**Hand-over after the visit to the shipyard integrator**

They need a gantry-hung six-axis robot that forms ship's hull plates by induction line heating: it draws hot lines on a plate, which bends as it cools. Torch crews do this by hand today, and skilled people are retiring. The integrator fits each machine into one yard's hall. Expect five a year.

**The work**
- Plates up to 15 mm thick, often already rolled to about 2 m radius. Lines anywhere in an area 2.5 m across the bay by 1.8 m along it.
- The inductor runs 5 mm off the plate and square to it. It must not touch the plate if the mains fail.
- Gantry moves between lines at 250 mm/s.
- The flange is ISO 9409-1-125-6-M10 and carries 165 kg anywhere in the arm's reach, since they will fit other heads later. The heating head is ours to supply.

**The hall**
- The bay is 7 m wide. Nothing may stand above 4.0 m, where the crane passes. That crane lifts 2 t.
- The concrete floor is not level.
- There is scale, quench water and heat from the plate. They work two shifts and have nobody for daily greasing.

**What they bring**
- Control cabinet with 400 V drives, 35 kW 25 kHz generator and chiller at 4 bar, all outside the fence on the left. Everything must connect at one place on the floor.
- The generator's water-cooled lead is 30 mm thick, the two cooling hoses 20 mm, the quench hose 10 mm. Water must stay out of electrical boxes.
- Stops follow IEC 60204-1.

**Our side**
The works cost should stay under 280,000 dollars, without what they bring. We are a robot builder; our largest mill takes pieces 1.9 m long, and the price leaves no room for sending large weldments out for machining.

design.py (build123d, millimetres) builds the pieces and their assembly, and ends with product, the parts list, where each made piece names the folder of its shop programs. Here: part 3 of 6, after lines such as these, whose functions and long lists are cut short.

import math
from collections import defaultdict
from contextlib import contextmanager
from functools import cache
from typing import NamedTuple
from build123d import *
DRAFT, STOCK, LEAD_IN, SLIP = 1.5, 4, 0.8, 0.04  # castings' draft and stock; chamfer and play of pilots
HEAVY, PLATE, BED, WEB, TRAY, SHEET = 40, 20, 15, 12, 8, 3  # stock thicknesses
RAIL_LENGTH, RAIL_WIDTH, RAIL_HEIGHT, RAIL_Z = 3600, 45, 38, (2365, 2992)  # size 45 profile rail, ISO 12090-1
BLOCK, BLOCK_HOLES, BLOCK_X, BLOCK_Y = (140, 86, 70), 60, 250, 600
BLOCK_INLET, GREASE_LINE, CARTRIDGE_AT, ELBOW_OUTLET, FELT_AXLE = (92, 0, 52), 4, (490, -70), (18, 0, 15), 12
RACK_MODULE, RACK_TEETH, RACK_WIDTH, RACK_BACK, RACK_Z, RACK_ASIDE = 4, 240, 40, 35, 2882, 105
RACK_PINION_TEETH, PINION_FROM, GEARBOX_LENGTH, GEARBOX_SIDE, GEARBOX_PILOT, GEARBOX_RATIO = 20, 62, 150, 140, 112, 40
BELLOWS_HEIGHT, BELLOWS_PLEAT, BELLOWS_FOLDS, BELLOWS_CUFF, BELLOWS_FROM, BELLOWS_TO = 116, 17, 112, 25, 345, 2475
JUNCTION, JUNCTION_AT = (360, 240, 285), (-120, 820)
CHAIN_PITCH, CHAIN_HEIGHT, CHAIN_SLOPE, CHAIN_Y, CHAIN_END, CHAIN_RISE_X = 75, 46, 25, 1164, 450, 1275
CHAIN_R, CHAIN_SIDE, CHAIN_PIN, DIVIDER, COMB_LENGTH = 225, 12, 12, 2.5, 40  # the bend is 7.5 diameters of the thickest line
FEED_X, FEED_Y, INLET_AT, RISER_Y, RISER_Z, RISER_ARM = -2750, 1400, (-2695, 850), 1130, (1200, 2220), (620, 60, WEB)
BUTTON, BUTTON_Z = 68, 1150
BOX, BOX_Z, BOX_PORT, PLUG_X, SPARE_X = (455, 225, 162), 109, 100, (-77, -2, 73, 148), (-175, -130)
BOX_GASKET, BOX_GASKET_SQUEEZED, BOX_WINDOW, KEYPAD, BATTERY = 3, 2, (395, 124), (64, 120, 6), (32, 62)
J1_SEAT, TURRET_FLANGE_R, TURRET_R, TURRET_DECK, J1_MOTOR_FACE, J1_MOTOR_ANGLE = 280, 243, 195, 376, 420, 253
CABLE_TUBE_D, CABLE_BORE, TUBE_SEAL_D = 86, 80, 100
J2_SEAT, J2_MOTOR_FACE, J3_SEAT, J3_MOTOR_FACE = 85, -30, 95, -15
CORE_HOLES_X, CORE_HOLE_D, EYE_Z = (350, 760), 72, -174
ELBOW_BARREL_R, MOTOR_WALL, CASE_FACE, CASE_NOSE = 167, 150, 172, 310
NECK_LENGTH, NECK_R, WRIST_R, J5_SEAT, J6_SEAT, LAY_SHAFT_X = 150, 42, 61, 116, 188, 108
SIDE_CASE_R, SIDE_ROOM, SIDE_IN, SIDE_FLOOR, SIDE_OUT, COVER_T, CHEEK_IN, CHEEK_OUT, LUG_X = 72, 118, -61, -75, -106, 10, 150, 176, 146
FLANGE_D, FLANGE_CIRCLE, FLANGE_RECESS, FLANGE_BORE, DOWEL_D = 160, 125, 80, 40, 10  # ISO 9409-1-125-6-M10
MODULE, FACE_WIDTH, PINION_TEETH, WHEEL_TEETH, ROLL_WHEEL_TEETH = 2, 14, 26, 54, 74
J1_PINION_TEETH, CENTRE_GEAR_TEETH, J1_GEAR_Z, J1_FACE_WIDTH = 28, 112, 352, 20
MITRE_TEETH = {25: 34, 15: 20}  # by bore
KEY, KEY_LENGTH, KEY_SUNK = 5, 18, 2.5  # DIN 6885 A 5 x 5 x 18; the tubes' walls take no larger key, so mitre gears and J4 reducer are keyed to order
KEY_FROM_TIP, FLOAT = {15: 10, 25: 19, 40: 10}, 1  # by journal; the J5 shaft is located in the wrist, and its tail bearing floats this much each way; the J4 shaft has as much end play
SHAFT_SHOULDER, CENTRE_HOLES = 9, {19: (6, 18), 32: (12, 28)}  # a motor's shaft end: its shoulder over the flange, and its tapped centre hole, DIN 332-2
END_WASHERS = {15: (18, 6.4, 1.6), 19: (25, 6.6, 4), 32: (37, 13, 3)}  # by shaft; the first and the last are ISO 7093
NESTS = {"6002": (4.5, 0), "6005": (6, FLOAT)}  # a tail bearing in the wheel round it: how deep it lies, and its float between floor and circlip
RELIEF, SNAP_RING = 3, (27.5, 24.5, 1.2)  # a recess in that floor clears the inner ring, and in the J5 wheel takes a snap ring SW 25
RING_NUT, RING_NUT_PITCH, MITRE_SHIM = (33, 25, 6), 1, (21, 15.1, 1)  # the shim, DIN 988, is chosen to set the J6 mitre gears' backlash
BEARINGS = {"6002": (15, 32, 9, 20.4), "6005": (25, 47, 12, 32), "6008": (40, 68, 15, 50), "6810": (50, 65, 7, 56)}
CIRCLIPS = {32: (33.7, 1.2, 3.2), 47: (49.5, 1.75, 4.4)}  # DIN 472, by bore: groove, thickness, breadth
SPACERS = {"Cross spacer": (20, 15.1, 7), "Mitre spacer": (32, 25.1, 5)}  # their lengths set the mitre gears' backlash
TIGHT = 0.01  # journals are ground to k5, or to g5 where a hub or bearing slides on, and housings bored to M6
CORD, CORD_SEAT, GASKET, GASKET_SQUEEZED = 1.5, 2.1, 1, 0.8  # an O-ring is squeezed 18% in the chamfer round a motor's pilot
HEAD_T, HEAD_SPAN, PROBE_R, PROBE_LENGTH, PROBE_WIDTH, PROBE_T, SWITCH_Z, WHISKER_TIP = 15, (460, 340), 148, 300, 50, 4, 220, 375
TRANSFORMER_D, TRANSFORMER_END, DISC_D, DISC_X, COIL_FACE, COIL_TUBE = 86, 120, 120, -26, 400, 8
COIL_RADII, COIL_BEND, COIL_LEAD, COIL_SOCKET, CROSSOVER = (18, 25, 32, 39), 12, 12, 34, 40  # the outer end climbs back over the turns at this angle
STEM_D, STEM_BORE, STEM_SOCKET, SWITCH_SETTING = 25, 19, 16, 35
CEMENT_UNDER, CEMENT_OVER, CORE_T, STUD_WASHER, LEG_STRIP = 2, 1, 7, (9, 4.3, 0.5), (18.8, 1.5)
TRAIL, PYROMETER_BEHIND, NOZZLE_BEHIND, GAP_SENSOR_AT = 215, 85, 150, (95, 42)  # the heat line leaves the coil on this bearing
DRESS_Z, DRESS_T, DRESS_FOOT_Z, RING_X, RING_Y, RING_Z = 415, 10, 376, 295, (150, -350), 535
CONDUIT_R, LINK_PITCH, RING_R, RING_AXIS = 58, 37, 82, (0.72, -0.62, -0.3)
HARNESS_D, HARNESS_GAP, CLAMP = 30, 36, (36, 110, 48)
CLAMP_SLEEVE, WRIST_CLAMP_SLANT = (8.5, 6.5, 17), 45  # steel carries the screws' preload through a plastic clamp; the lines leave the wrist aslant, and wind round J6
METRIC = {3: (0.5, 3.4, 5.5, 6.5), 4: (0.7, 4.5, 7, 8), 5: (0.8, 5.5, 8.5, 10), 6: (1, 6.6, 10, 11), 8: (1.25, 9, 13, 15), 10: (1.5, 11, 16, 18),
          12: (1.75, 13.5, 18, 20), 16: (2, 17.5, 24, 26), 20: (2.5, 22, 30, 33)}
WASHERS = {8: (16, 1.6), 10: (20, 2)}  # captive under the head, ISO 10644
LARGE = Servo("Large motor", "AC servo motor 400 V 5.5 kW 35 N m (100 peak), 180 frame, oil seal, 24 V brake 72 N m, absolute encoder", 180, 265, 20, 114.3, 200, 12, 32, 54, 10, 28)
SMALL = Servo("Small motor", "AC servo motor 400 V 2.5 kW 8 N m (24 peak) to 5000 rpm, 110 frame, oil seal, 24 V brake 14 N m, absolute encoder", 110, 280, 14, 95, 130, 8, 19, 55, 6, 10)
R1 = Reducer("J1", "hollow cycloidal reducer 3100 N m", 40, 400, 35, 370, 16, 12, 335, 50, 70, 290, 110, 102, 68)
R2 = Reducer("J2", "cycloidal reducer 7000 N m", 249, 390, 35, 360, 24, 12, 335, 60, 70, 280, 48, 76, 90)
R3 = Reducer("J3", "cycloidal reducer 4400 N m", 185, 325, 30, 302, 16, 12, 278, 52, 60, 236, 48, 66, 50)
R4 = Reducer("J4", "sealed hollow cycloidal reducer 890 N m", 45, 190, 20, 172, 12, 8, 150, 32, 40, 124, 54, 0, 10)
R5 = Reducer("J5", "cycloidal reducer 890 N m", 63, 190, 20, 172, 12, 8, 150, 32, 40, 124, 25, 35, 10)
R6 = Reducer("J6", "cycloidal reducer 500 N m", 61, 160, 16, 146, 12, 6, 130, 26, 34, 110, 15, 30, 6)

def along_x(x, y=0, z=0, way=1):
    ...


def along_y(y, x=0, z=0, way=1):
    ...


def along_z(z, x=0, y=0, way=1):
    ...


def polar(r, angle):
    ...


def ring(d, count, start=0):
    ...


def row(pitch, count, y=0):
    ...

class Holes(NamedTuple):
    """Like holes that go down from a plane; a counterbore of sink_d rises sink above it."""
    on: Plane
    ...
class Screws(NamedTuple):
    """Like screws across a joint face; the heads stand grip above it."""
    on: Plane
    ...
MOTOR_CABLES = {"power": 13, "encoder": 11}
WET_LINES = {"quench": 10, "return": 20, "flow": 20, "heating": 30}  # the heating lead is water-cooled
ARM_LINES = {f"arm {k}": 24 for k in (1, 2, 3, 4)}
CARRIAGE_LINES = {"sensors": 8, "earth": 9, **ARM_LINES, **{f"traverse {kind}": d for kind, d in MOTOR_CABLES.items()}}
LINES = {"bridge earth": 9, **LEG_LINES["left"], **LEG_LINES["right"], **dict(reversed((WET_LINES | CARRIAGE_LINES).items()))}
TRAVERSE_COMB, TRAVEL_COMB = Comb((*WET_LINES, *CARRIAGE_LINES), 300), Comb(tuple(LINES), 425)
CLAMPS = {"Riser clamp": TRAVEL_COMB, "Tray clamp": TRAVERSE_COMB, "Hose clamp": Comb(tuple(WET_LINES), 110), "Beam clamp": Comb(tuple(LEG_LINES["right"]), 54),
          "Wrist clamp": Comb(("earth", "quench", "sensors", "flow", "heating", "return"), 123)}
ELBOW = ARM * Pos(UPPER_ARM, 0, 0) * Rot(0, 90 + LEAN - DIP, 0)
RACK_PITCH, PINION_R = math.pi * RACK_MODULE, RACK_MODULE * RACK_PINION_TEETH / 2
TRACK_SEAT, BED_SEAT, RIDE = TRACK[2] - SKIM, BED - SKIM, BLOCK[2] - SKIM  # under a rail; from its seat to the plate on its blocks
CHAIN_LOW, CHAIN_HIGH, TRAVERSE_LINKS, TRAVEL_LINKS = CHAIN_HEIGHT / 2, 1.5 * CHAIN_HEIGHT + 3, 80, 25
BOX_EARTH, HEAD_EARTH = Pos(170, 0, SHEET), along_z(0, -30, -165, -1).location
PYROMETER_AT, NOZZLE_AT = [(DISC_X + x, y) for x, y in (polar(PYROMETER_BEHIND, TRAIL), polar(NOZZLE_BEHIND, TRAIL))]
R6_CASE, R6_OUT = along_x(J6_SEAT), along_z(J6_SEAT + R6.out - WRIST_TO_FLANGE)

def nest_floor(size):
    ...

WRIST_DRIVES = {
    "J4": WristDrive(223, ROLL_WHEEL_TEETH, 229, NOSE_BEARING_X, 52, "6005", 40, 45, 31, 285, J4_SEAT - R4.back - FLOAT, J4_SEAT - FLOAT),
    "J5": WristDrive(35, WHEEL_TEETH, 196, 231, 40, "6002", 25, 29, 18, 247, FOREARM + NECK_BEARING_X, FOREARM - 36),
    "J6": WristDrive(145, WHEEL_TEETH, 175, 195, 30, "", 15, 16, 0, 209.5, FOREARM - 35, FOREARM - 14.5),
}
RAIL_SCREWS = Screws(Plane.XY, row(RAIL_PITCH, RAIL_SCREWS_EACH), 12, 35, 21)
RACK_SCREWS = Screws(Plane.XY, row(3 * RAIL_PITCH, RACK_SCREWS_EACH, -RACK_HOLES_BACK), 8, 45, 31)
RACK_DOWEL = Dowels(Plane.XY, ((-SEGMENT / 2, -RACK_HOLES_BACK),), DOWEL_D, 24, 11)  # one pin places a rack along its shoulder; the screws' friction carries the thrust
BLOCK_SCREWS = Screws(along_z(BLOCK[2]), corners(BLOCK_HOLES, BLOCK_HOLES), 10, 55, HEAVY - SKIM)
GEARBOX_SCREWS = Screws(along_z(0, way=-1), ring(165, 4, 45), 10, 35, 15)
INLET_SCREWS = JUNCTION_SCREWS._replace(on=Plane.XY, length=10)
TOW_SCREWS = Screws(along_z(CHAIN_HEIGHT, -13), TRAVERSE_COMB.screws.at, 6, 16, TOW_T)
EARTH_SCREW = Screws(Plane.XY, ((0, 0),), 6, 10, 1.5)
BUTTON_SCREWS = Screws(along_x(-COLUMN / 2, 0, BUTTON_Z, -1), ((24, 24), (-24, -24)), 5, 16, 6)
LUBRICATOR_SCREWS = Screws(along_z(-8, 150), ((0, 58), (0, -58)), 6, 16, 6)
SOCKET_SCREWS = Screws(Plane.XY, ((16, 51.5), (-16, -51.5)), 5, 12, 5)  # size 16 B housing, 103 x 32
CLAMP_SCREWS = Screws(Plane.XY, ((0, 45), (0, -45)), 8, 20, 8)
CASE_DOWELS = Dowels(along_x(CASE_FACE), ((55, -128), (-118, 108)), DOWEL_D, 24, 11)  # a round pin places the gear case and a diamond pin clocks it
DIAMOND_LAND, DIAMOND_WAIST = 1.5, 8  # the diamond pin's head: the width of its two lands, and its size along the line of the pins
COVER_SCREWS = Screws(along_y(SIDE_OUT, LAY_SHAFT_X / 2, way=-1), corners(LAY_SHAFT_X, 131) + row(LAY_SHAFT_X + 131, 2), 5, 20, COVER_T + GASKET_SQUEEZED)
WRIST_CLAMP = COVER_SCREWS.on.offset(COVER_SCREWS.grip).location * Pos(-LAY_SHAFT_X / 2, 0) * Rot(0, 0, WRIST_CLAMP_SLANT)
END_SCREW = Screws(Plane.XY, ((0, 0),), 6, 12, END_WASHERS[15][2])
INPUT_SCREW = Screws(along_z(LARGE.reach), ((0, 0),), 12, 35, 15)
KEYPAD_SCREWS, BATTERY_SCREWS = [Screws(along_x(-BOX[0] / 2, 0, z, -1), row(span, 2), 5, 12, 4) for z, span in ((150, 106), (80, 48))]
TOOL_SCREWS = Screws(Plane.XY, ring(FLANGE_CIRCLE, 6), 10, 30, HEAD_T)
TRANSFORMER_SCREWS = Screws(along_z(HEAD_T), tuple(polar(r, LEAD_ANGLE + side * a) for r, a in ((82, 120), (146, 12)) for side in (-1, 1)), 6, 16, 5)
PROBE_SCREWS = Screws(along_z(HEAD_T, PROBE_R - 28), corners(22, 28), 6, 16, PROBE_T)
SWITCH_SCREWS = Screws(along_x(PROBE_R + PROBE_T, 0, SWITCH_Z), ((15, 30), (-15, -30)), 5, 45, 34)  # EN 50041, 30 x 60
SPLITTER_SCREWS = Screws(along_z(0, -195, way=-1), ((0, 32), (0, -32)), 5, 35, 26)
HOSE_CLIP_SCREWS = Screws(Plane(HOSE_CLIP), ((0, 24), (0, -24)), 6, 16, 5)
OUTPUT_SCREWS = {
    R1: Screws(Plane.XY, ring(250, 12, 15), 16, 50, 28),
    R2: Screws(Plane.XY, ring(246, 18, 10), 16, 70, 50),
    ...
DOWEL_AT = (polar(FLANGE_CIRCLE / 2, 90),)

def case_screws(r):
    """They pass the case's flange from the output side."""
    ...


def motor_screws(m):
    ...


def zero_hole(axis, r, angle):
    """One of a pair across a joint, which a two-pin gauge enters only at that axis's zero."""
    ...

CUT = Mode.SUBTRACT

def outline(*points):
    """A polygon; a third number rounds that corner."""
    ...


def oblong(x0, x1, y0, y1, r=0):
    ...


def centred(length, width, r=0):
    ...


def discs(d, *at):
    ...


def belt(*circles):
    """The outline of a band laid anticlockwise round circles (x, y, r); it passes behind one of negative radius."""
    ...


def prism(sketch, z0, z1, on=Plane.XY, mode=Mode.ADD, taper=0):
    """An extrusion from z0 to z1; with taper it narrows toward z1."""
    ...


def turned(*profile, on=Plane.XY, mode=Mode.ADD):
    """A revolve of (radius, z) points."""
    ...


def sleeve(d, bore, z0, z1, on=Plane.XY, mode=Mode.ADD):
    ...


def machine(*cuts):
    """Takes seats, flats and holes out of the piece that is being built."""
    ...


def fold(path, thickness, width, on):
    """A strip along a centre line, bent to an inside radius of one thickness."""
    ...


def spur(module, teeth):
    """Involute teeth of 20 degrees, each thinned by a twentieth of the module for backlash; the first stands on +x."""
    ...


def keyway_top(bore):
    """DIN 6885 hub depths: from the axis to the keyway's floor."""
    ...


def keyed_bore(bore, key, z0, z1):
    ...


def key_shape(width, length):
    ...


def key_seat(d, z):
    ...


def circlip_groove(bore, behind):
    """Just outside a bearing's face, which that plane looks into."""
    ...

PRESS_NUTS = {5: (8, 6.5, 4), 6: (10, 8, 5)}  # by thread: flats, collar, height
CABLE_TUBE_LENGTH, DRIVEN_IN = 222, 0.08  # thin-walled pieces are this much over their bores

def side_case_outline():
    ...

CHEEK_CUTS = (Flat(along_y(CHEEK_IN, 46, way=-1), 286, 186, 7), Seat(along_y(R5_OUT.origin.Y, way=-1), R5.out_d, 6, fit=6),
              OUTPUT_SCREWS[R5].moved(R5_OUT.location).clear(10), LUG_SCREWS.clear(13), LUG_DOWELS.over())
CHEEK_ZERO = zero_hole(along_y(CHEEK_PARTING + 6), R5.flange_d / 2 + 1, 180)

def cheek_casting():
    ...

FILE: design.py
@cache
def make_swing_cheek():
    with BuildPart() as part:
        add(cheek_casting())
        machine(*CHEEK_CUTS, CHEEK_ZERO)
    return part.part


COVER = COVER_SCREWS.on.offset(GASKET_SQUEEZED).location
COVER_HOLES = Holes(along_z(COVER_T), COVER_SCREWS.at, METRIC[COVER_SCREWS.d][1], COVER_T), CLAMPS["Wrist clamp"].screws.moved(WRIST_CLAMP).tapped(COVER_T).within(COVER)


@cache
def make_side_cover():
    with BuildPart() as part:
        prism(Pos(-LAY_SHAFT_X / 2, 0) * side_case_outline(), 0, COVER_T)
        machine(*COVER_HOLES)
    return part.part


@cache
def make_side_gasket():
    with BuildPart() as part:
        prism(Pos(-LAY_SHAFT_X / 2, 0) * side_case_outline(), 0, GASKET)
        prism(belt(*[(*at, SIDE_ROOM / 2) for at in row(LAY_SHAFT_X, 2)]), 0, GASKET, mode=CUT)
        machine(COVER_SCREWS.clear().within(COVER_SCREWS.on.location))
    return part.part


FLANGE_BACK, RECESS_DEPTH = R6_OUT.origin.Z - 4, 8
FLANGE_HOLES = (OUTPUT_SCREWS[R6].moved(R6_OUT.location).clear(7), TOOL_SCREWS.tapped(-FLANGE_BACK), Holes(Plane.XY, DOWEL_AT, DOWEL_D, -FLANGE_BACK, ream=True),
                zero_hole(along_z(FLANGE_BACK / 2), FLANGE_D / 2, 180))

@cache
def make_tool_flange():
    r, pilot, recess, c = FLANGE_D / 2, R6.out_d / 2, FLANGE_RECESS / 2, LEAD_IN
    with BuildPart() as part:
        turned((FLANGE_BORE / 2, R6_OUT.origin.Z), (pilot, R6_OUT.origin.Z), (pilot, FLANGE_BACK + c), (pilot + c, FLANGE_BACK), (r - c, FLANGE_BACK), (r, FLANGE_BACK + c),
               (r, -c), (r - c, 0), (recess + c, 0), (recess, -c), (recess, -RECESS_DEPTH), (FLANGE_BORE / 2, -RECESS_DEPTH))
        machine(*FLANGE_HOLES)
    return part.part


# ---------------------------------------------------------------- gears and shafts
class Gear(NamedTuple):
    """A spur gear with its teeth from z = 0 and a hub behind them; perhaps a seat for the next shaft's bearing.
    A pinion's end washer lies at z = washer: in a recess, or on a nose before the teeth."""
    teeth: int
    width: float
    length: float
    hub_d: float
    bore: float
    key: float
    nests: str = ""
    washer: float = 0

    @property
    def start(self):
        return min(self.washer, 0)

    @property
    def holes(self):  # in a wheel, for a puller
        return (Holes(along_z(self.width), ring(self.hub_d + 32, 2, 90), 8, self.width, tap=True),) * (self.teeth >= WHEEL_TEETH)

    @property
    def groove(self):
        deep, play = NESTS[self.nests]
        return circlip_groove(BEARINGS[self.nests][1], along_z(deep - play))


SHRUNK = {15: 0, 25: 0.01, 40: 0.02}  # a wheel's bore is this much under size, and slides onto its journal at 140 C
GEARS = {"J1 pinion": Gear(J1_PINION_TEETH, J1_FACE_WIDTH, J1_MOTOR_FACE - J1_GEAR_Z - SHAFT_SHOULDER, 48, LARGE.shaft, LARGE.key, washer=13),
         **{f"{j} pinion": Gear(PINION_TEETH, FACE_WIDTH, d.wheel_x + FACE_WIDTH - MOTOR_WALL - SHAFT_SHOULDER, 33, SMALL.shaft, SMALL.key, washer=z)
            for (j, d), z in zip(WRIST_DRIVES.items(), (9, 0, -21))},
         **{f"{j} wheel": Gear(d.teeth, FACE_WIDTH, d.hub_end - d.wheel_x, d.hub_d, d.journal - SHRUNK[d.journal], KEY, d.nests) for j, d in WRIST_DRIVES.items()}}


def gear_bore(gear):
    """The bore as (radius, z), from the toothed end."""
    r, c = gear.bore / 2, 0.5
    mouth = [(r + c, gear.start), (r, gear.start + c)]
    if gear.nests:
        seat, floor = BEARINGS[gear.nests][1] / 2, nest_floor(gear.nests)
        mouth = [(seat + c, 0), (seat, c), (seat, floor), (seat - 1.5, floor), (seat - 1.5, floor + RELIEF), (r, floor + RELIEF)]
    elif gear.washer > 0:
        recess = END_WASHERS[gear.bore][0] / 2 + c
        mouth = [(recess + c, 0), (recess, c), (recess, gear.washer), (r, gear.washer)]
    return [*mouth, (r, gear.length - c), (r + c, gear.length)]


def gear_nose(gear):
    r = gear.hub_d / 2
    return [(r - 0.5, gear.start), (r, gear.start + 0.5), (r, 0)]


def gear_hub(gear):
    """The hub as (radius, z), from its end to the teeth; it thickens round a bearing's seat."""
    r = gear.hub_d / 2
    root = [(r, gear.width + 8), (r + 8, gear.width)] if gear.nests else [(r, gear.width)]
    return [(r - 0.5, gear.length), (r, gear.length - 0.5), *root]


@cache
def make_gear(name):
    gear = GEARS[name]
    with BuildPart() as part:
        prism(spur(MODULE, gear.teeth), 0, gear.width)
        turned((0, gear.length), *gear_hub(gear), (0, gear.width))
        if gear.start:
            turned((0, gear.start), *gear_nose(gear), (0, 0))
        turned((0, gear.start), *gear_bore(gear), (0, gear.length), mode=CUT)
        prism(oblong(0, keyway_top(gear.bore), -gear.key / 2, gear.key / 2), gear.start, gear.length, mode=CUT)
        machine(*gear.holes)
        if gear.nests:
            machine(gear.groove)
    return part.part


class Shaft(NamedTuple):
    """A bar or tube with a journal and a key seat at each end; lengths run from its tail."""
    journal: float
    bar: float
    bore: float
    shoulders: tuple
    length: float
    keys: tuple
    end_screws: tuple = ()  # -1 in the tail, 1 in the tip
    tip_fit: float = TIGHT
    thread: float = 0  # its length at the tip, for the ring nut
    groove: float = 0  # the flank against which the snap ring holds the wheel

    @property
    def holes(self):
        return tuple(END_SCREW._replace(on=along_z(self.length * (way > 0), way=way)).tapped() for way in self.end_screws)


SHAFT_ENDS = {"J4": {"tip_fit": -TIGHT}, "J5": {"tip_fit": -TIGHT, "thread": RING_NUT[2] + 2, "groove": RELIEF - 0.5}, "J6": {"tip_fit": -TIGHT, "end_screws": (-1, 1)}}
SHAFTS = {**{f"{j} shaft": Shaft(d.journal, d.bar, d.bore, (d.rear_shoulder - d.tail, d.front_shoulder - d.tail), d.tip - d.tail, tuple(k - d.tail for k in d.keys), **SHAFT_ENDS[j])
             for j, d in WRIST_DRIVES.items()},
          "Cross shaft": Shaft(15, 19, 0, (36, 47), 83, (10, 73), (1,))}
CROSS_TAIL = 14  # from the mitre gears' apex


@cache
def make_shaft(name):
    s = SHAFTS[name]
    r, tip, big, (a, b) = (s.journal + TIGHT) / 2, (s.journal + s.tip_fit) / 2, s.bar / 2, s.shoulders
    with BuildPart() as part:
        turned((s.bore / 2, 0), (r - 0.5, 0), (r, 1), (r, a), (big, a), (big, b), (tip, b), (tip, s.length - 1), (tip - 0.5, s.length), (s.bore / 2, s.length))
        if s.groove:
            sleeve(s.bar, SNAP_RING[1], s.groove - SNAP_RING[2], s.groove, mode=CUT)
        for z in s.keys:
            key_seat(s.journal, z)
        machine(*s.holes)
    return part.part


RING_NUT_HOLES = Holes(along_z(RING_NUT[2]), ring((RING_NUT[0] + RING_NUT[1]) / 2, 4), 2, RING_NUT[2])  # for a four-pin face spanner


@cache
def make_ring_nut():
    """Draws the J5 shaft home, and clamps mitre gear, spacer and neck bearing against its shoulder."""
    with BuildPart() as part:
        sleeve(*RING_NUT[:2], 0, RING_NUT[2])
        machine(RING_NUT_HOLES)
    return part.part


@cache
def make_spacer(name):
    d, bore, length = SPACERS[name]
    with BuildPart() as part:
        sleeve(d, bore, 0, length)
    return part.part


# ---------------------------------------------------------------- heating head
PROBES = [Rot(0, 0, 90 * k) for k in range(4)]
HEAD_HOLES = (TRANSFORMER_SCREWS.tapped(HEAD_T), SPLITTER_SCREWS.tapped(HEAD_T), EARTH_SCREW.moved(HEAD_EARTH).tapped(HEAD_T),
              *[PROBE_SCREWS.moved(turn).tapped(HEAD_T) for turn in PROBES], TOOL_SCREWS.clear(),
              Holes(along_z(HEAD_T), DOWEL_AT, DOWEL_D, HEAD_T, ream=True), Holes(along_z(HEAD_T), ((0, 0),), 25, HEAD_T, ream=True),
              Holes(along_z(HEAD_T), (NOZZLE_AT, PYROMETER_AT, GAP_SENSOR_AT), 16, HEAD_T, tap=True), HOSE_CLIP_SCREWS.tapped(HEAD_T))


@cache
def make_head_plate():
    x, y = HEAD_SPAN[0] / 2, PROBE_R + 40
    with BuildPart() as part:
        prism(outline((x, -50, 10), (x, 50, 10), (45, y, 10), (-45, y, 10), (-x, 50, 10), (-x, -50, 10), (-45, -y, 10), (45, -y, 10)), 0, HEAD_T)
        machine(*HEAD_HOLES)
    return part.part


PLUG_PROFILE = ((FLANGE_RECESS / 2 - 1, -6), ((FLANGE_RECESS - SLIP) / 2, -5), ((FLANGE_RECESS - SLIP) / 2, 0), (12.52, 0), (12.52, 12), (12, 13))


@cache
def make_centring_plug():
    with BuildPart() as part:
        turned((0, PLUG_PROFILE[0][1]), *PLUG_PROFILE, (0, PLUG_PROFILE[-1][1]))
    return part.part


PROBE_FOOT = 50
PROBE_FOLD = (((PROBE_R - PROBE_FOOT, HEAD_T + PROBE_T / 2), (PROBE_R + PROBE_T / 2, HEAD_T + PROBE_T / 2), (PROBE_R + PROBE_T / 2, HEAD_T + PROBE_LENGTH)),
              PROBE_T, PROBE_WIDTH, Plane.XZ)


@cache
def make_probe_bracket():
    with BuildPart() as part:
        fold(*PROBE_FOLD)
        for y, z in SWITCH_SCREWS.at:  # set high, a whisker guards the frame; slid down, it feels the plate before the coil does
            prism(key_shape(5.5, SWITCH_SETTING + 5.5), 0, PROBE_T, along_x(PROBE_R, y, SWITCH_Z + z + SWITCH_SETTING / 2), CUT)
            prism(key_shape(7, 16), 0, PROBE_T, along_x(PROBE_R, y, HEAD_T + PROBE_LENGTH - 14), CUT)
        machine(PROBE_SCREWS.clear())
    return part.part


@cache
def make_probe_rib():
    with BuildPart() as part:
        prism(outline((-6, PROBE_T), (0, PROBE_T + 6), (0, PROBE_LENGTH - 20), (-10, PROBE_LENGTH - 20), (4 - PROBE_FOOT, PROBE_T)), 0, PROBE_T)
    return part.part


# The inductor is drawn about the disc's axis; its two legs rise side by side in the stem, so that their fields cancel.
COIL_Z, COIL_PITCH = COIL_FACE - CEMENT_UNDER - COIL_TUBE / 2, COIL_RADII[2] - COIL_RADII[0]
CROSS_IN, CROSS_UP = polar(2 * COIL_BEND, CROSSOVER)
COIL_LEG = COIL_Z - COIL_BEND - TRANSFORMER_END + COIL_SOCKET
COIL_START = (COIL_RADII[3] - 2 * COIL_PITCH, -COIL_BEND - COIL_LEAD / 2, TRANSFORMER_END - COIL_SOCKET)
COIL_LEGS = (COIL_START[:2], (COIL_RADII[3] - CROSS_IN, COIL_START[1]))
COIL_MOVES = (("FEED", COIL_LEG), ("BEND", 90, COIL_BEND), ("FEED", COIL_LEAD), ("TURN", 90),
              *[move for r in COIL_RADII for move in (("BEND", 180, r), ("FEED", COIL_LEAD))], ("TURN", -CROSSOVER), ("BEND", 180, COIL_BEND), ("FEED", COIL_LEAD),
              ("TURN", -90 - CROSSOVER), ("BEND", 90, COIL_BEND), ("FEED", COIL_LEG - CROSS_UP))
STEM_AT = ((COIL_LEGS[0][0] + COIL_LEGS[1][0]) / 2, COIL_START[1])
INDUCTOR = Pos(DISC_X, 0) * Rot(0, 0, -math.degrees(math.atan2(STEM_AT[1], STEM_AT[0])))
STEM_TOP, STEM_FOOT = TRANSFORMER_END - STEM_SOCKET, COIL_Z - 22
STEM_SCREW = Screws(along_x(DISC_X + math.hypot(*STEM_AT) + STEM_D / 2, 0, TRANSFORMER_END - 9), ((0, 0),), 5, 45, 45)  # its tip bears on the stem
STEM_TAP = Holes(along_x(TRANSFORMER_D / 2 + 3, 0, STEM_SCREW.on.origin.Z), ((0, 0),), 5, 37, tap=True)
CORE_FLOOR = COIL_Z - COIL_TUBE / 2 - CEMENT_OVER
CORE_BACK = CORE_FLOOR - CORE_T
CORE_STUDS = ((-COIL_PITCH / 2, COIL_RADII[2] + COIL_LEAD / 2), (0, -COIL_RADII[3] - COIL_LEAD / 2))  # on the crowns of the outer turn


def coil_path():
    at, heading, toward, path = Vector(COIL_START), Vector(0, 0, 1), Vector(0, 1, 0), []
    for word, amount, *radius in COIL_MOVES:
        if word == "TURN":
            toward = toward.rotate(Axis((0, 0, 0), heading), amount)
            continue
        if word == "FEED":
            path.append(Edge.make_line(at, at + heading * amount))
        else:
            centre, spin = at + toward * radius[0], Axis((0, 0, 0), heading.cross(toward))
            path.append(Edge.make_three_point_arc(*[centre - toward.rotate(spin, amount * k / 2) * radius[0] for k in range(3)]))
            heading, toward = heading.rotate(spin, amount), toward.rotate(spin, amount)
        at = path[-1] @ 1
    return Wire(path)


@cache
def make_coil(d=COIL_TUBE, bore=COIL_TUBE - 2):
    """Two flat turns of water-cooled copper tube between two legs."""
    with BuildPart() as part:
        with BuildSketch(Plane(COIL_START)):
            Circle(d / 2)
            if bore:
                Circle(bore / 2, mode=CUT)
        sweep(path=coil_path())
    return part.part


@cache
def make_coil_stem():
    """An insulating tube round the coil's soft legs; it stands clear of the core, and takes a knock on it."""
    with BuildPart() as part:
        sleeve(STEM_D, STEM_BORE, 0, STEM_FOOT - STEM_TOP)
    return part.part


# ---------------------------------------------------------------- standard parts
@cache
def make_screw(d, length, washer=False):
    head = METRIC[d][2] / 2
    with BuildPart() as part:
        turned((0, -length), (d / 2, -length), (d / 2, 0), (head, 0), (head, 0.9 * d), (head - 0.1 * d, d), (0, d))
        if washer:
            sleeve(WASHERS[d][0], 0, -WASHERS[d][1], 0)
        prism(outline(*ring(0.9 * d, 6)), 0.45 * d, d, mode=CUT)
    return part.part


@cache
def make_round(d, bore, z0, z1):
    """Dowels, bearing rings, seals and sleeves."""
    with BuildPart() as part:
        sleeve(d, bore, z0, z1)
    return part.part


@cache
def make_diamond_pin():
    """A round shank, and a head that is relieved along x and bears on two lands."""
    r, sunk, length = DOWEL_D / 2, CASE_DOWELS.sunk, CASE_DOWELS.length
    flank = ((DIAMOND_LAND / 2, -r), (DIAMOND_WAIST / 2, 0), (DIAMOND_LAND / 2, r))
    with BuildPart() as part:
        sleeve(DOWEL_D - SLIP, 0, sunk, length)
        chamfer(part.faces().sort_by(Axis.Z)[-1].edges(), LEAD_IN)
        prism(outline(*flank, *[(-x, -y) for x, y in flank]), sunk, length, mode=Mode.INTERSECT)
        sleeve(DOWEL_D, 0, 0, sunk)
    return part.part


def make_washer(d, bore, thickness):
    return make_round(d, bore, 0, thickness)


def make_bearing_ring(size, inner):
    bore, outside, width, race = BEARINGS[size]
    return make_round(race, bore, 0, width) if inner else make_round(outside, race + 0.04, 0, width)


@cache
def make_key():
    with BuildPart() as part:
        prism(key_shape(KEY, KEY_LENGTH), 0, KEY, along_x(0))
    return part.part


def hexagon(flats):
    return outline(*ring(flats / math.cos(math.radians(30)), 6))


@cache
def make_press_nut(d):  # the collar's knurl is left off
    flats, collar, height = PRESS_NUTS[d]
    with BuildPart() as part:
        prism(hexagon(flats), 0, height)
        sleeve(collar, 0, 0.1 - SHEET, 0)
        sleeve(d, 0, -SHEET, height, mode=CUT)
    return part.part


@cache
def make_lock_nut():  # ISO 7040 M5
    with BuildPart() as part:
        prism(hexagon(8), 0, 4.7)
        sleeve(7.5, 0, 0, 6.2)
        sleeve(5, 0, 0, 6.2, mode=CUT)
    return part.part


@cache
def make_circlip(bore):
    groove, t, breadth = CIRCLIPS[bore]
    lugs = [polar(groove / 2 - breadth, side * 22) for side in (-1, 1)]
    with BuildPart() as part:
        sleeve(groove, groove - 2 * breadth, 0, t)
        prism(outline((0, 0), polar(groove, -20), polar(groove, 20)), 0, t, mode=CUT)
        prism(discs(1.4 * breadth, *lugs), 0, t)
        prism(discs(2.5, *lugs), 0, t, mode=CUT)
    return part.part


@cache
def make_o_ring(bore):
    with BuildPart() as part:
        Torus((bore + CORD) / 2, CORD / 2)
    return part.part


@cache
def make_grease_plug():  # DIN 906 M10 x 1; its taper is left off
    with BuildPart() as part:
        sleeve(10, 0, -8, 0)
        prism(hexagon(5), -4, 0, mode=CUT)
    return part.part


LUG_END = (-26, 0, 6)


@cache
def make_earth_lug():
    with BuildPart() as part:
        prism(belt((0, 0, 7), (-14, 0, 4)), 0, EARTH_SCREW.grip)
        sleeve(11, 0, 0, 14, along_x(*LUG_END))
        machine(EARTH_SCREW.clear())
    return part.part


def make_bush():
    """Carries the J6 shaft in the mouth of the J5 tube."""
    return make_round(WRIST_DRIVES["J5"].bore, WRIST_DRIVES["J6"].bar + SLIP, -12, 0)


@cache
def make_snap_ring():
    with BuildPart() as part:
        sleeve(*SNAP_RING[:2], 0, SNAP_RING[2])
        prism(oblong(0, SNAP_RING[0], -1.5, 1.5), 0, SNAP_RING[2], mode=CUT)
    return part.part


@cache
def make_core_plug():
    r = (CORE_HOLE_D + DRIVEN_IN) / 2
    with BuildPart() as part:
        turned((0, 0), (r, 0, 2), (r, 12), (r - 1.5, 12), (r - 1.5, 1.5), (0, 1.5))
    return part.part


@cache
def make_eye_bolt():  # DIN 580 M10
    with BuildPart() as part:
        turned((0, -17), (5, -17), (5, 0), (12.5, 0), (12.5, 5), (7, 9), (0, 9))
        with Locations(Pos(0, 0, 23) * Rot(90, 0, 0)):
            Torus(17.5, 5)
    return part.part


# ---------------------------------------------------------------- servo motors, inside
MOTOR_CAP, SOCKET_HEIGHT = 45, 24
PLUGS = {"Large power plug": (40, 44, 76), "Power plug": (28, 16, 40), "Encoder plug": (18, 16, 40)}  # diameter; rise and reach of the outlet
MOTOR_PLUGS = {LARGE: ("Large power plug", "Encoder plug"), SMALL: ("Power plug", "Encoder plug")}
MOTOR_SHARES = {"case": 0.25, "stator": 0.39, "rotor": 0.23, "bearings": 0.01, "brake": 0.09, "encoder": 0.03}


def motor_sockets(m):
    """The mouths of the power and the encoder socket."""
    return [(m.side / 2 + SOCKET_HEIGHT, y, MOTOR_CAP + 22 - m.length) for y in ((-15, 22) if m is LARGE else (-13, 16))]


def centre_hole(m):
    return Holes(along_z(m.reach), ((0, 0),), *CENTRE_HOLES[m.shaft], through=False, tap=True)


@cache
def make_motor_part(m, which):
    tail, bore, gap, half = MOTOR_CAP - m.length, 0.86 * m.side, 0.5 * m.side, m.side / 2
    front, brake, seat, journal = -m.flange - 14, tail + 14, m.shaft + 22, m.shaft + 6
    with BuildPart() as part:
        if which == "case":
            bevel = (m.circle - METRIC[m.screw][3] - 2) / math.sqrt(2) - half
            frame, seam = [outline(*[tuple(Vector(x, y).rotate(Axis.Z, 90 * k))[:2] for k in range(4) for y in (-bevel, bevel)]) for x in (half, half - 1)]
            prism(seam, tail, 0)
            for z0, z1 in ((tail, tail + 45), (tail + 46.5, front), (front + 1.5, 0)):  # brake housing, stator and front shield
                prism(frame, z0, z1)
            prism(centred(m.side, m.side, 8), -m.flange, 0)
            turned((0, 0), ((m.pilot - SLIP) / 2, 0), ((m.pilot - SLIP) / 2, 4.5), (m.pilot / 2 - 0.5, 5), (0, 5))
            for angle in range(90, 271, 45 if m is LARGE else 90):  # cooling grooves; the large frame has a second, short set round its brake
                for y in (-0.55 * bevel, 0, 0.55 * bevel):
                    for z0, z1 in [(tail + 52, front - 6)] + [(tail + 8, tail + 40)] * (m is LARGE):
                        prism(Rot(0, 0, angle) * oblong(half - 3, half + 3, y - 0.14 * bevel, y + 0.14 * bevel), z0, z1, mode=CUT)
            for (x, y, z), plug in zip(motor_sockets(m), MOTOR_PLUGS[m]):
                sleeve(PLUGS[plug][0], 0, half - 5, x, along_x(0, y, z))
            sleeve(bore, 0, brake, front, mode=CUT)
            sleeve(seat, 0, tail + 2, -m.flange - 2, mode=CUT)
            sleeve(journal + 1, 0, tail, 5, mode=CUT)
            machine(motor_screws(m).clear())
        elif which == "stator":
            turned((gap / 2 + 3, brake + 36), (bore / 2 - 4, brake + 36), (bore / 2 - 4, brake + 52), (bore / 2, brake + 52), (bore / 2, front - 20), (bore / 2 - 4, front - 20),
                   (bore / 2 - 4, front - 4), (gap / 2 + 3, front - 4), (gap / 2, front - 20), (gap / 2, brake + 52))
        elif which == "rotor":
            sleeve(journal, 0, tail - 20, SHAFT_SHOULDER)
            turned((0, 0), (m.shaft / 2, 0), (m.shaft / 2, m.reach - 0.5), (m.shaft / 2 - 0.5, m.reach), (0, m.reach))
            sleeve(gap - 2, 0, brake + 52, front - 20)
            sleeve(journal + 6, 0, brake + 0.05, front - 0.05)
            sleeve(0.6 * m.side, 0, brake + 22, brake + 26)  # brake disc
            sleeve(0.36 * m.side, 0, tail - 22, tail - 20)  # code disc
            prism(key_shape(m.key, 34), m.shaft / 2 - 3, keyway_top(m.shaft) - 0.3, along_x(0, 0, m.reach - 20))
            machine(centre_hole(m))
        elif which == "bearings":
            for z in (tail + 2, front):
                sleeve(seat, journal + 0.04, z, z + 12)
        elif which == "brake":
            sleeve(bore, seat + 4, brake, brake + 32)
            sleeve(0.6 * m.side + 2, 0, brake + 21.8, brake + 26.2, mode=CUT)
        else:
            turned((0, -m.length), (0.3 * m.side, -m.length, 3), (0.31 * m.side, tail - 24), (0.42 * m.side, tail - 14), (0.47 * m.side, tail), (0, tail))
            for k in range(12):
                prism(outline((0.25 * m.side, tail - 34), (0.4 * m.side, tail - 30), (0.48 * m.side, tail - 12), (0.48 * m.side, tail), (0.25 * m.side, tail)), -1.5, 1.5, Plane.XZ.rotated((0, 0, 30 * k)))
            prism(discs(0.09 * m.side, *ring(0.62 * m.side, 4, 45)), 2 - m.length, tail - 16)  # the end cover's screw lugs
            prism(discs(0.05 * m.side, *ring(0.62 * m.side, 4, 45)), -m.length, 2 - m.length)
            sleeve(0.52 * m.side, 0.49 * m.side, -m.length, 1 - m.length, mode=CUT)
            sleeve(0.44 * m.side, 0, tail - 30, tail, mode=CUT)
    return part.part


@cache
def make_motor_plug(name):
    """An angled plug with its coupling nut."""
    r, (rise, reach) = PLUGS[name][0] / 2, PLUGS[name][1:]
    with BuildPart() as part:
        turned((0, 0), (r, 0), (r, -12), (r + 2, -12), (r + 2, 2), (r, 3), (r, rise + r, 4), (0, rise + r))
        sleeve(2 * r - 5, 0, 0, reach, along_y(0, 0, rise))
    return part.part


REDUCER_SHARES = {"case": 0.28, "carrier": 0.45, "discs": 0.15, "bearings": 0.035, "seals": 0.005, "input": None}  # an input weighs what its steel does
RING_PINS = 30


def lobes(r, count, height):
    with BuildSketch() as sketch:
        with BuildLine():
            for k in range(2 * count):
                ThreePointArc(*[polar(r + (height * (-1) ** k if j == 1 else 0), (2 * k + j) * 90 / count) for j in range(3)])
        make_face()
    return sketch.sketch


def collared(r, tip, rear):
    """An input shaft with a collar on each side of the carrier's back plate."""
    sleeve(r.input_d, 0, tip, rear + 3)
    sleeve(r.input_d + 4, 0, -r.back - 1.5, -r.back - SLIP)
    sleeve(r.input_d + 4, 0, rear + SLIP, rear + 3)


@cache
def make_reducer_part(r, which):
    length, bore, nose = r.back + r.out, (r.body_d + r.out_d) / 2, (r.flange + r.out) / 2
    rear, front, race, gear = 0.2 * length - r.back, r.out - 0.42 * length, 0.14 * length, 16 if r.screw == 12 else 8
    posts, post_d = (ring(0.72 * r.out_d, 3, 60), 0.19 * r.out_d) if r.crank_r else (OUTPUT_SCREWS[r].at, 18)
    cranks, crank_d, groove = ring(2 * r.crank_r, 3), 0.11 * r.out_d, (r.body_d - SLIP, r.body_d - 4, -12, -9)
    with BuildPart() as part:
        if which == "case":
            sleeve(r.body_d - SLIP, bore - 12, -r.back, nose)
            sleeve(r.flange_d, bore, 0, r.flange)
            sleeve(bore, 0, -r.back, rear, mode=CUT)
            sleeve(bore, 0, front, nose, mode=CUT)
            prism(lobes(bore / 2 - 3, RING_PINS, 1), rear, front, mode=CUT)
            sleeve(*groove, mode=CUT)
            machine(case_screws(r).clear())
        elif which == "carrier":
            sleeve(r.out_d - SLIP, r.input_d + 0.1, -r.back, rear)
            sleeve(r.out_d - SLIP, r.input_d + 0.1 if r in (R1, R4) else 0, front, r.out)
            prism(discs(post_d, *posts), rear, front)
            if r.crank_r:  # three crankshafts, each with its spur gear
                prism(discs(crank_d, *cranks), -r.back - 2, front)
                prism(discs(2 * r.crank_r - r.input_d - 0.4, *cranks), -r.back - 2 - gear, -r.back - 2)
            machine(OUTPUT_SCREWS[r].moved(Pos(0, 0, r.out)).clear() if r is R4 else OUTPUT_SCREWS[r].moved(Pos(0, 0, r.out)).tapped())
        elif which == "discs":
            middle = (rear + front) / 2
            prism(lobes(bore / 2 - 5.2, RING_PINS - 1, 1), rear, middle - 0.2)
            prism(Rot(0, 0, 180) * lobes(bore / 2 - 5.2, RING_PINS - 1, 1), middle + 0.2, front)
            prism(discs(post_d + 4, *posts), rear, front, mode=CUT)
            prism(discs(r.input_d + 6), rear, front, mode=CUT)
            if r.crank_r:
                prism(discs(crank_d, *cranks), rear, front, mode=CUT)
        elif which == "bearings":
            for z in (rear - race, front):
                sleeve(bore, r.out_d + 0.02, z, z + race)
        elif which == "seals":  # lip seal at the output, O-ring on the pilot
            sleeve(bore, r.out_d + 0.02, nose - 0.06 * length, nose)
            sleeve(*groove)
        elif r is R1:  # centre gear
            wheel = J1_SEAT - J1_GEAR_Z
            prism(spur(MODULE, CENTRE_GEAR_TEETH), wheel - J1_FACE_WIDTH, wheel)
            collared(r, wheel, rear)
            sleeve(CABLE_TUBE_D + 4, 0, wheel - J1_FACE_WIDTH, front, mode=CUT)
        elif r is R4:  # hollow eccentric shaft
            sleeve(r.input_d, WRIST_DRIVES["J4"].bore, -r.back, r.out - 4)
            sleeve(r.input_d + 4, WRIST_DRIVES["J4"].bore, rear + SLIP, front - SLIP)
            keyed_bore(WRIST_DRIVES["J4"].journal, KEY, -r.back, 1)
        elif r in (R2, R3):  # input pinion, keyed on the motor's shaft and bolted against its shoulder
            flange = J2_MOTOR_FACE - J2_SEAT if r is R2 else J3_MOTOR_FACE - J3_SEAT
            sleeve(r.input_d, 0, flange + SHAFT_SHOULDER, rear + 4)
            keyed_bore(LARGE.shaft, LARGE.key, flange + SHAFT_SHOULDER, flange + LARGE.reach + 1)
            machine(INPUT_SCREW.moved(Pos(0, 0, flange)).clear(20))
        else:  # input shaft for a mitre gear
            tip = MITRE_SEATS[r.input_d] - (J5_SEAT if r is R5 else J6_SEAT - LAY_SHAFT_X)
            collared(r, tip, rear)
            shoulder = tip + MITRE_HUBS[r.input_d][1] - MITRE_SEATS[r.input_d]
            sleeve(r.input_d + 5, 0, shoulder, shoulder + 6)
            key_seat(r.input_d, tip + KEY_FROM_TIP[r.input_d])
    return part.part


MITRE_SEATS, MITRE_HUBS = {25: 36, 15: CROSS_TAIL}, {25: (40, 65), 15: (26, 34)}  # from the apex, by bore


@cache
def make_mitre_gear(bore):
    """A stock straight mitre gear, its apex at the origin."""
    teeth, (hub_d, back) = MITRE_TEETH[bore], MITRE_HUBS[bore]
    heel = MODULE * teeth / 2
    toe, tip = heel - 6, heel + 0.7 * MODULE
    flank = [(heel + rise * MODULE, half * MODULE) for rise, half in ((-1.8, 0.95), (0, 0.72), (1.4, 0.3))]
    rim = [tuple(Vector(x, side * y).rotate(Axis.Z, 360 * k / teeth))[:2] for k in range(teeth) for side in (-1, 1) for x, y in flank[::-side]]
    with BuildPart() as part:
        loft([Pos(0, 0, z) * outline(*[(x * z / heel, y * z / heel) for x, y in rim]) for z in (toe, heel + 2)], ruled=True)
        turned((0, toe), (tip, toe), (tip, heel - 1.4), (tip - 3.4, heel + 2), (0, heel + 2), mode=Mode.INTERSECT)
        turned((0, heel + 1), (heel - 3, heel + 1), (heel - 3, heel + 4), (hub_d / 2, heel + 7), (hub_d / 2, back), (0, back))
        keyed_bore(bore, KEY, toe, back)
        if MITRE_SEATS[bore] > toe:
            sleeve(RING_NUT[0] + 1, 0, toe, MITRE_SEATS[bore] + RING_NUT[2], mode=CUT)
    return part.part


# ---------------------------------------------------------------- guides and rack drives
RAIL_STRIP, SCRAPER = (30, 0.5), 6


def rail_section(play):
    w = RAIL_WIDTH / 2 + play
    right = ((w, 0), (w, 14), (w - 5, 19), (w - 5, 24), (w, 29), (w, RAIL_HEIGHT + play))
    return outline(*right, *[(-y, z) for y, z in right[::-1]])


@cache
def make_rail():
    with BuildPart() as part:
        prism(rail_section(0), -RAIL_LENGTH / 2, RAIL_LENGTH / 2, Plane.YZ)
        prism(centred(RAIL_LENGTH, RAIL_STRIP[0]), RAIL_HEIGHT - RAIL_STRIP[1], RAIL_HEIGHT, mode=CUT)
        machine(RAIL_SCREWS.clear(RAIL_HEIGHT))
    return part.part


@cache
def make_rail_strip():
    """Closes the screw holes, flush with the rail's top."""
    with BuildPart() as part:
        prism(centred(RAIL_LENGTH, RAIL_STRIP[0]), RAIL_HEIGHT - RAIL_STRIP[1], RAIL_HEIGHT)
    return part.part


@cache
def make_guide_block():
    inlet = along_x(*BLOCK_INLET, -1)
    with BuildPart() as part:
        prism(centred(*BLOCK[:2]), 10, BLOCK[2])
        prism(centred(BLOCK[0] + 2 * SCRAPER, BLOCK[1] - 8), 10, BLOCK[2] - 10)
        sleeve(10, 0, 0, 20, inlet)  # push-in fitting, with its duct through the end cap to the rail
        sleeve(GREASE_LINE, 0, 0, 30, inlet, CUT)
        sleeve(3, 0, RAIL_HEIGHT, BLOCK_INLET[2], along_z(0, BLOCK_INLET[0] - 27), CUT)
        prism(rail_section(0.03), -BLOCK[0], BLOCK[0], Plane.YZ, CUT)
        machine(BLOCK_SCREWS.tapped())
    return part.part


@cache
def make_rack():
    half, slope = RACK_TEETH * RACK_PITCH / 2, math.tan(math.radians(20))
    tooth = [(side * (RACK_PITCH / 4 - 0.05 - y * slope), y) for side in (-1, 1) for y in (-1.25 * RACK_MODULE, RACK_MODULE)[::-side]]
    teeth = [(x + u, y) for x, _ in row(RACK_PITCH, RACK_TEETH - 1) for u, y in tooth]
    with BuildPart() as part:
        prism(outline((-half, -RACK_BACK), (-half, tooth[0][1]), *teeth, (half, tooth[0][1]), (half, -RACK_BACK)), 0, RACK_WIDTH)
        machine(RACK_SCREWS.clear(RACK_WIDTH), RACK_DOWEL.over(RACK_WIDTH))
    return part.part


GEARBOX_MOTOR = Pos(0, 0, -GEARBOX_LENGTH)


@cache
def make_gearbox_part(which):
    with BuildPart() as part:
        if which == "case":
            prism(centred(GEARBOX_SIDE, GEARBOX_SIDE, 10), -GEARBOX_SCREWS.grip, 0)
            prism(centred(SMALL.side, SMALL.side, 14), -GEARBOX_LENGTH, 30 - GEARBOX_LENGTH)
            turned((0, -GEARBOX_LENGTH), ((GEARBOX_PILOT - SLIP) / 2, -GEARBOX_LENGTH), ((GEARBOX_PILOT - SLIP) / 2, 48), (GEARBOX_PILOT / 2 - 2, 50), (0, 50))
            turned((0, -GEARBOX_LENGTH), (SMALL.pilot / 2, -GEARBOX_LENGTH), (SMALL.pilot / 2, -130), (20.05, -130), (20.05, -110), (46, -110), (46, -20),
                   (20.05, -20), (20.05, 50), (0, 50), mode=CUT)
            machine(GEARBOX_SCREWS.clear(), motor_screws(SMALL).moved(GEARBOX_MOTOR).tapped())
        elif which == "input":
            sleeve(40, 0, -136, -85)
            keyed_bore(SMALL.shaft, SMALL.key, -136, SMALL.reach - GEARBOX_LENGTH + 1)
        else:
            sleeve(90, 0, -84.5, -20.05)
            sleeve(40, 0, -21, PINION_FROM)
            prism(spur(RACK_MODULE, RACK_PINION_TEETH), PINION_FROM, PINION_FROM + RACK_WIDTH)
    return part.part


@cache
def make_buffer(d, length, stud=20):
    with BuildPart() as part:
        turned((0, -stud), (5, -stud), (5, 0), (d / 2, 0), (d / 2 - 3, length, 3), (0, length))
    return part.part


@cache
def make_bellows():
    """A pleated channel over a rail, with a plain cuff at each end."""
    pitch = (BELLOWS_TO - BELLOWS_FROM - 2 * BELLOWS_CUFF) / (2 * BELLOWS_FOLDS)
    stations = [(BELLOWS_FROM, 0), *[(BELLOWS_FROM + BELLOWS_CUFF + pitch * k, BELLOWS_PLEAT * (k % 2)) for k in range(2 * BELLOWS_FOLDS + 1)], (BELLOWS_TO, 0)]
    sections = {}
    for inset in (0, BELLOWS_PLEAT):
        y, z, hem = BELLOWS_HEIGHT / 2 - inset, BED_SEAT + RIDE - inset, BED + 1
        sections[inset] = outline((y, hem), (y, z), (-y, z), (-y, hem), (1.5 - y, hem), (1.5 - y, z - 1.5), (y - 1.5, z - 1.5), (y - 1.5, hem))
    with BuildPart() as part:
        loft([along_x(x) * sections[inset] for x, inset in stations], ruled=True, clean=False)
    return part.part

@cache
def make_lubricator():
    """A grease pump whose five outlets leave through the back of its holder."""
    pump = along_y(0, 0, 72)
    with BuildPart() as part:
        prism(centred(48, 136, 3), 0, LUBRICATOR_SCREWS.grip)
        prism(oblong(-23, 23, -24, 46, 6), 2, 96)
        turned((0, 90), (22, 90), (22, 104), (16, 104), (16, 100), (10, 100), (10, 107, 3), (0, 107), on=along_z(0, 0, 18))
        turned((0, -112), (44, -112, 4), (46, -104), (60, -104), (60, -88), (24, -84), (20, -74), *[(19 - 3 * (k % 2), -70 + 5 * k) for k in range(11)], (0, -20), on=pump)
        prism(discs(10, *ring(106, 8, 22.5)), -110, -100, pump)
        machine(LUBRICATOR_SCREWS._replace(on=Plane.XY).clear())
    return part.part


@cache
def make_grease_cartridge():
    with BuildPart() as part:
        turned((2, -10), (5, -10), (5, 0), (9, 0), (9, 16), (32, 36, 6), (32, 105, 6), (0, 105), (0, 14), (2, 14))
        prism(hexagon(19), 0, 8)
    return part.part


@cache
def make_grease_elbow():
    reach, _, rise = ELBOW_OUTLET
    with BuildPart() as part:
        turned((0, -8), (5, -8), (5, 0), (6, 0), (6, rise + 7, 1), (0, rise + 7))
        prism(hexagon(13), 0, 5)
        sleeve(10, 0, 0, reach, along_x(0, 0, rise))
        sleeve(GREASE_LINE + 1, 0, -8, rise + 3, mode=CUT)
        sleeve(GREASE_LINE, 0, 0, reach, along_x(0, 0, rise), CUT)
    return part.part


@cache
def make_felt_part(which):
    """A felt pinion that runs in the rack beside the drive's; grease reaches it through its hollow axle."""
    top, foot, r = RIDE - RACK_WIDTH, RIDE - 6, FELT_AXLE / 2 - SLIP
    with BuildPart() as part:
        if which == "axle":
            turned((0, -10), (5, -10), (5, 0), (8, 0), (8, top - SLIP), (r, top - SLIP), (r, foot + SLIP), (15, foot + SLIP), (15, foot + 2), (0, foot + 2))
            prism(hexagon(17), 0, 8)
            sleeve(GREASE_LINE, 0, -10, foot - 10, mode=CUT)
            sleeve(3, 0, -FELT_AXLE, FELT_AXLE, along_x(0, 0, (top + foot) / 2), CUT)
        else:
            prism(spur(RACK_MODULE, RACK_PINION_TEETH), top, foot)
            sleeve(FELT_AXLE, 0, top, foot, mode=CUT)
    return part.part


@cache
def make_floor_anchor(grip):  # what stands over the floor
    with BuildPart() as part:
        turned((0, -grip), (10, -grip), (10, 0), (18.5, 0), (18.5, 3), (10, 3), (10, 26), (8.5, 28), (0, 28))
        prism(hexagon(30), 3, 21)
    return part.part


# ---------------------------------------------------------------- electrical and dress parts
def box_wall(side, x, z):
    return along_y(side * JUNCTION[1] / 2, x, z, side)


# Each cable has a gland of its own; no line that holds water enters either box
INLET_GLANDS = {line: box_wall(1, FEED_X - y - INLET_AT[0], 35 + 45 * (k % 2)) for k, (line, y) in enumerate(TRAVEL_COMB.lanes.items()) if line not in WET_LINES}
REAR_GLANDS = {line: box_wall(1, -x, 60) for line, (x, _) in zip(CARRIAGE_LINES, row(40, len(CARRIAGE_LINES)))}
FRONT_GLANDS = {line: box_wall(-1, x, 35) for line, x in zip((*ARM_LINES, "sensors", "earth", "traverse power", "traverse encoder"), (-155, -115, -75, -35, 0, 25, 55, 85))}
FRAME_GLAND, GLAND_LENGTH, TERMINALS = box_wall(-1, 120, 20), 22, (340, 60, 110)
BOX_GLANDS = {"Inlet box": (*INLET_GLANDS.items(),), "Junction box": (*REAR_GLANDS.items(), *FRONT_GLANDS.items(), ("earth", FRAME_GLAND))}


@cache
def make_terminal_box(name):
    length, width, height = JUNCTION
    with BuildPart() as part:
        prism(centred(length + 60, width - 20), 0, SHEET)
        prism(centred(length, width, 6), 0, height - 20)
        prism(centred(length + 6, width + 6, 8), height - 20, height)
        prism(centred(length - 4, width - 4, 4), SHEET, height - 2, mode=CUT)
        prism(centred(*TERMINALS[:2]), SHEET, TERMINALS[2])
        if name == "Inlet box":  # sockets for the cabinet's cables
            for x, _ in row(64, 5):
                prism(centred(46, 92, 5), 0, 28, box_wall(-1, x, 110))
        for line, on in BOX_GLANDS[name]:
            prism(hexagon(LINES[line] + 10), 0, 6, on)
            sleeve(LINES[line] + 9, 0, 6, GLAND_LENGTH, on)
            sleeve(LINES[line], 0, -SHEET, GLAND_LENGTH, on, CUT)
        machine(INLET_SCREWS.clear())
    return part.part


@cache
def chain_link(comb, kind):
    """Two side plates and two bars; every other link has dividers, and the last is only its knuckles."""
    half, top = comb.width / 2, CHAIN_HEIGHT / 2
    with BuildPart() as part:
        sleeve(CHAIN_HEIGHT - 4, 0, -half, half, along_y(0))
        if kind != "last":
            prism(outline((0, -top), (CHAIN_PITCH - 18, -top), (CHAIN_PITCH, 0), (CHAIN_PITCH - 18, top), (0, top)), -half, half, Plane.XZ)
            sleeve(CHAIN_HEIGHT - 3.6, 0, -half, half, along_y(0, CHAIN_PITCH), CUT)
        sleeve(CHAIN_PIN, 0, -half, half, along_y(0), CUT)
        prism(centred(3 * CHAIN_PITCH, comb.inside), -top, top, mode=CUT)
        for side in (-1, 1) * (kind != "last"):
            prism(oblong(18, 42, -half, half), side * (top - SHEET), side * top)
            prism(oblong(-10, 40, -9, 9, 8), side * (half - 2), side * half, Plane.XZ, CUT)
        for y in comb.walls[1:-1] * (kind == "divided"):
            prism(oblong(18, 42, y - DIVIDER / 2, y + DIVIDER / 2), -top, top)
    return part.part


def make_cable_chain(chain):
    spans = [Edge.make_line((x, 0, z), (x1, 0, z1)) if slope == slope1 else Edge.make_tangent_arc((x, 0, z), Vector(1, 0, 0).rotate(Axis.Y, -slope), (x1, 0, z1))
             for (x, z, slope), (x1, z1, slope1) in zip(chain.course, chain.course[1:])]
    path = Wire(spans)
    pins = [path.position_at(k / chain.links) for k in range(chain.links + 1)]
    links = [Plane(a, b - a, (b - a).cross(Vector(0, 1, 0))).location * chain_link(chain.comb, ("divided", "open")[k % 2]).solid() for k, (a, b) in enumerate(zip(pins, pins[1:]))]
    return Part(links + [Pos(pins[-1]) * knuckle for knuckle in chain_link(chain.comb, "last").solids()])


@cache
def make_line_clamp(comb, sleeved=True):  # its two halves are drawn as one
    with BuildPart() as part:
        prism(centred(COMB_LENGTH, comb.width), 0, CHAIN_HEIGHT)
        for line, y in comb.lanes.items():
            sleeve(LINES[line], 0, -COMB_LENGTH, COMB_LENGTH, along_x(0, y, CHAIN_LOW), CUT)
        holes = comb.screws.clear(CHAIN_HEIGHT)
        machine(holes._replace(d=CLAMP_SLEEVE[0]) if sleeved else holes)
    return part.part


@cache
def make_chain_bracket(comb):  # a line clamp with two ears, whose pins enter the end link
    with BuildPart() as part:
        add(make_line_clamp(comb, sleeved=False))
        for side in (-1, 1):
            ear = along_y(side * (comb.inside / 2 - SHEET), CHAIN_HEIGHT, CHAIN_LOW, side)
            prism(belt((0, 0, 15), (-CHAIN_HEIGHT, 0, 15)), 0, SHEET, ear)
            sleeve(CHAIN_PIN - 0.1, 0, 0, SHEET + CHAIN_SIDE - 2, ear)
        machine(comb.screws.clear(CHAIN_HEIGHT))
        if comb is TRAVERSE_COMB:
            machine(TOW_SCREWS.tapped())
    return part.part


COUPLING_LENGTH = 70


@cache
def make_coupling_block():  # chiller and inverter plug in here, in the open and below every terminal
    comb = CLAMPS["Hose clamp"]
    with BuildPart() as part:
        add(make_line_clamp(comb, sleeved=False))
        for line, y in comb.lanes.items():
            sleeve(LINES[line] + 3, LINES[line] / 2, -COUPLING_LENGTH, COUPLING_LENGTH, along_x(0, y, CHAIN_LOW))
    return part.part


CORE_GAP, SHORT_RUNS = 6.6, 22  # half the motor cables' pitch in a bundle; where those of J1 and J2 lie in it


@cache
def make_cable_grommet():  # grips the twelve motor cables where they leave the connector box
    r = BOX_PORT / 2
    with BuildPart() as part:
        turned((0, -14), (r - 1, -14), (r + 0.3, -11), (r + 0.3, SHEET), (r + 6, SHEET), (r + 6, SHEET + 3), (0, SHEET + 3))
        prism(discs(HARNESS_D + 1.5, *row(HARNESS_GAP, 2)), -14, SHEET + 3, mode=CUT)
        for y in (-SHORT_RUNS, SHORT_RUNS):
            prism(belt(*[(*at, MOTOR_CABLES["power"] / 2) for at in row(2 * CORE_GAP, 2, y)]), -14, SHEET + 3, mode=CUT)
    return part.part


@cache
def make_stop_button():
    with BuildPart() as part:
        prism(centred(BUTTON, BUTTON, 6), 0, 53)
        turned((0, 50), (14, 50), (14, 72), (18, 72), (18, 86, 6), (0, 86))
        machine(BUTTON_SCREWS._replace(on=Plane.XY).clear(50))
    return part.part


@cache
def make_brake_keypad():  # a button for each axis, and one that must be held with it
    with BuildPart() as part:
        prism(centred(KEYPAD[1], KEYPAD[0], 6), 0, KEYPAD[2])
        prism(discs(16, *row(24, 3, -18), *row(24, 3, 2), (0, 22)), 0, KEYPAD[2] + 2)
        machine(KEYPAD_SCREWS._replace(on=Plane.XY).clear(KEYPAD[2]))
    return part.part


@cache
def make_backup_battery():  # its cap unscrews from outside
    with BuildPart() as part:
        prism(centred(BATTERY[0] + 30, BATTERY[0] + 12, 6), 0, BATTERY_SCREWS.grip)
        sleeve(BATTERY[0], 0, -BATTERY[1], 9)
        machine(BATTERY_SCREWS._replace(on=Plane.XY).clear())
    return part.part


SOCKET_BACK = BOX[1] - 14


@cache
def make_socket():
    with BuildPart() as part:
        prism(centred(56, 128, 4), 0, SOCKET_SCREWS.grip)
        prism(centred(46, 92, 5), 0, 28)
        prism(centred(34, 84), SOCKET_BACK - BOX[1], 38)
        machine(SOCKET_SCREWS.clear())
    return part.part


PLUG_GLAND = Plane((0, 22, 96), (1, 0, 0), (0, 0.6, 0.8))


@cache
def make_plug():
    with BuildPart() as part:
        prism(outline((-46, 28), (46, 28), (46, 78, 6), (14, 102, 6), (-46, 102, 10)), -23, 23, Plane.YZ)
        prism(oblong(-31, 31, -50, -12, 6), 30, 62)  # locking lever
        for x, _ in row(8, 6):
            prism(oblong(x - 2, x + 2, -54, -46), 32, 70)
        sleeve(9, 0, -34, 34, along_x(0, -22, 46))
        sleeve(32, 0, -6, 26, PLUG_GLAND)
        prism(hexagon(36), -6, 14, PLUG_GLAND)
        prism(centred(34, 84), 28, 38, mode=CUT)
    return part.part


@cache
def make_harness_clamp():
    length, width, height = CLAMP
    with BuildPart() as part:
        prism(centred(length, width, 4), 0, CLAMP_SCREWS.grip)
        prism(outline((-37, 0), (37, 0), (37, height, 10), (-37, height, 10)), -length / 2, length / 2, Plane.YZ)
        prism(discs(HARNESS_D + 3, *row(HARNESS_GAP, 2, height / 2 + 2)), -length, length, Plane.YZ, CUT)
        machine(CLAMP_SCREWS.clear())
    return part.part


@cache
def make_sensor_splitter():
    with BuildPart() as part:
        prism(centred(44, 80, 6), 0, SPLITTER_SCREWS.grip)
        machine(SPLITTER_SCREWS._replace(on=Plane.XY).clear())
    return part.part


def point(frame, *at):
    return (frame * Pos(*at)).position


def heading(frame, *way):
    return (point(frame, *way) - frame.position).normalized()


RING_AT, RING_WAY = point(ELBOW, RING_X, RING_Y[0], RING_Z), heading(ELBOW, *RING_AXIS)
DROP = ((-185, -745, 1000), (-110, -880, 955), (-25, -970, 995), (48, -975, 1150), (112, -900, 1340), (190, -785, 1590), (250, -680, 1845), (290, -595, 2110),
        (326, -510, 2410), (342, -462, 2640), (316, -405, 2800), (260, -295, 2920), (190, -180, 2965))
LOOP = ((-178, -175, 925), (-60, -110, 808), (123, -125, 763), (281, -130, 826), (390, -120, 983), (442, -105, 1175), (434, -55, 1326), (387, 70, 1402),
        (294, 200, 1400), (206, 290, 1322), (127, 350, 1217))


def link_places(points, way):
    """The conduit's links along one run, outward from the elbow ring; their slits look to the front."""
    start = RING_AT + RING_WAY * (LINK_PITCH / 2 + 8)
    joints = [start - RING_WAY * LINK_PITCH, start + RING_WAY * LINK_PITCH * (way - 1)]
    path = Edge.make_spline([joints[1], *map(Vector, points)], [RING_WAY * way, (Vector(points[-1]) - Vector(points[-2])).normalized()], scale=False)
    joints += [path.position_at(LINK_PITCH * k, PositionMode.LENGTH) for k in range(1, int(path.length / LINK_PITCH) + 1)]
    places, slit = [], Vector(0, 0, way)
    for pair in zip(joints, joints[1:]):
        a, b = pair[::-way]
        axis = (b - a).normalized()
        slit += Vector(0, -0.35, 0)
        slit = (slit - axis * slit.dot(axis)).normalized()
        places.append(Plane(a, slit, axis))
    return places
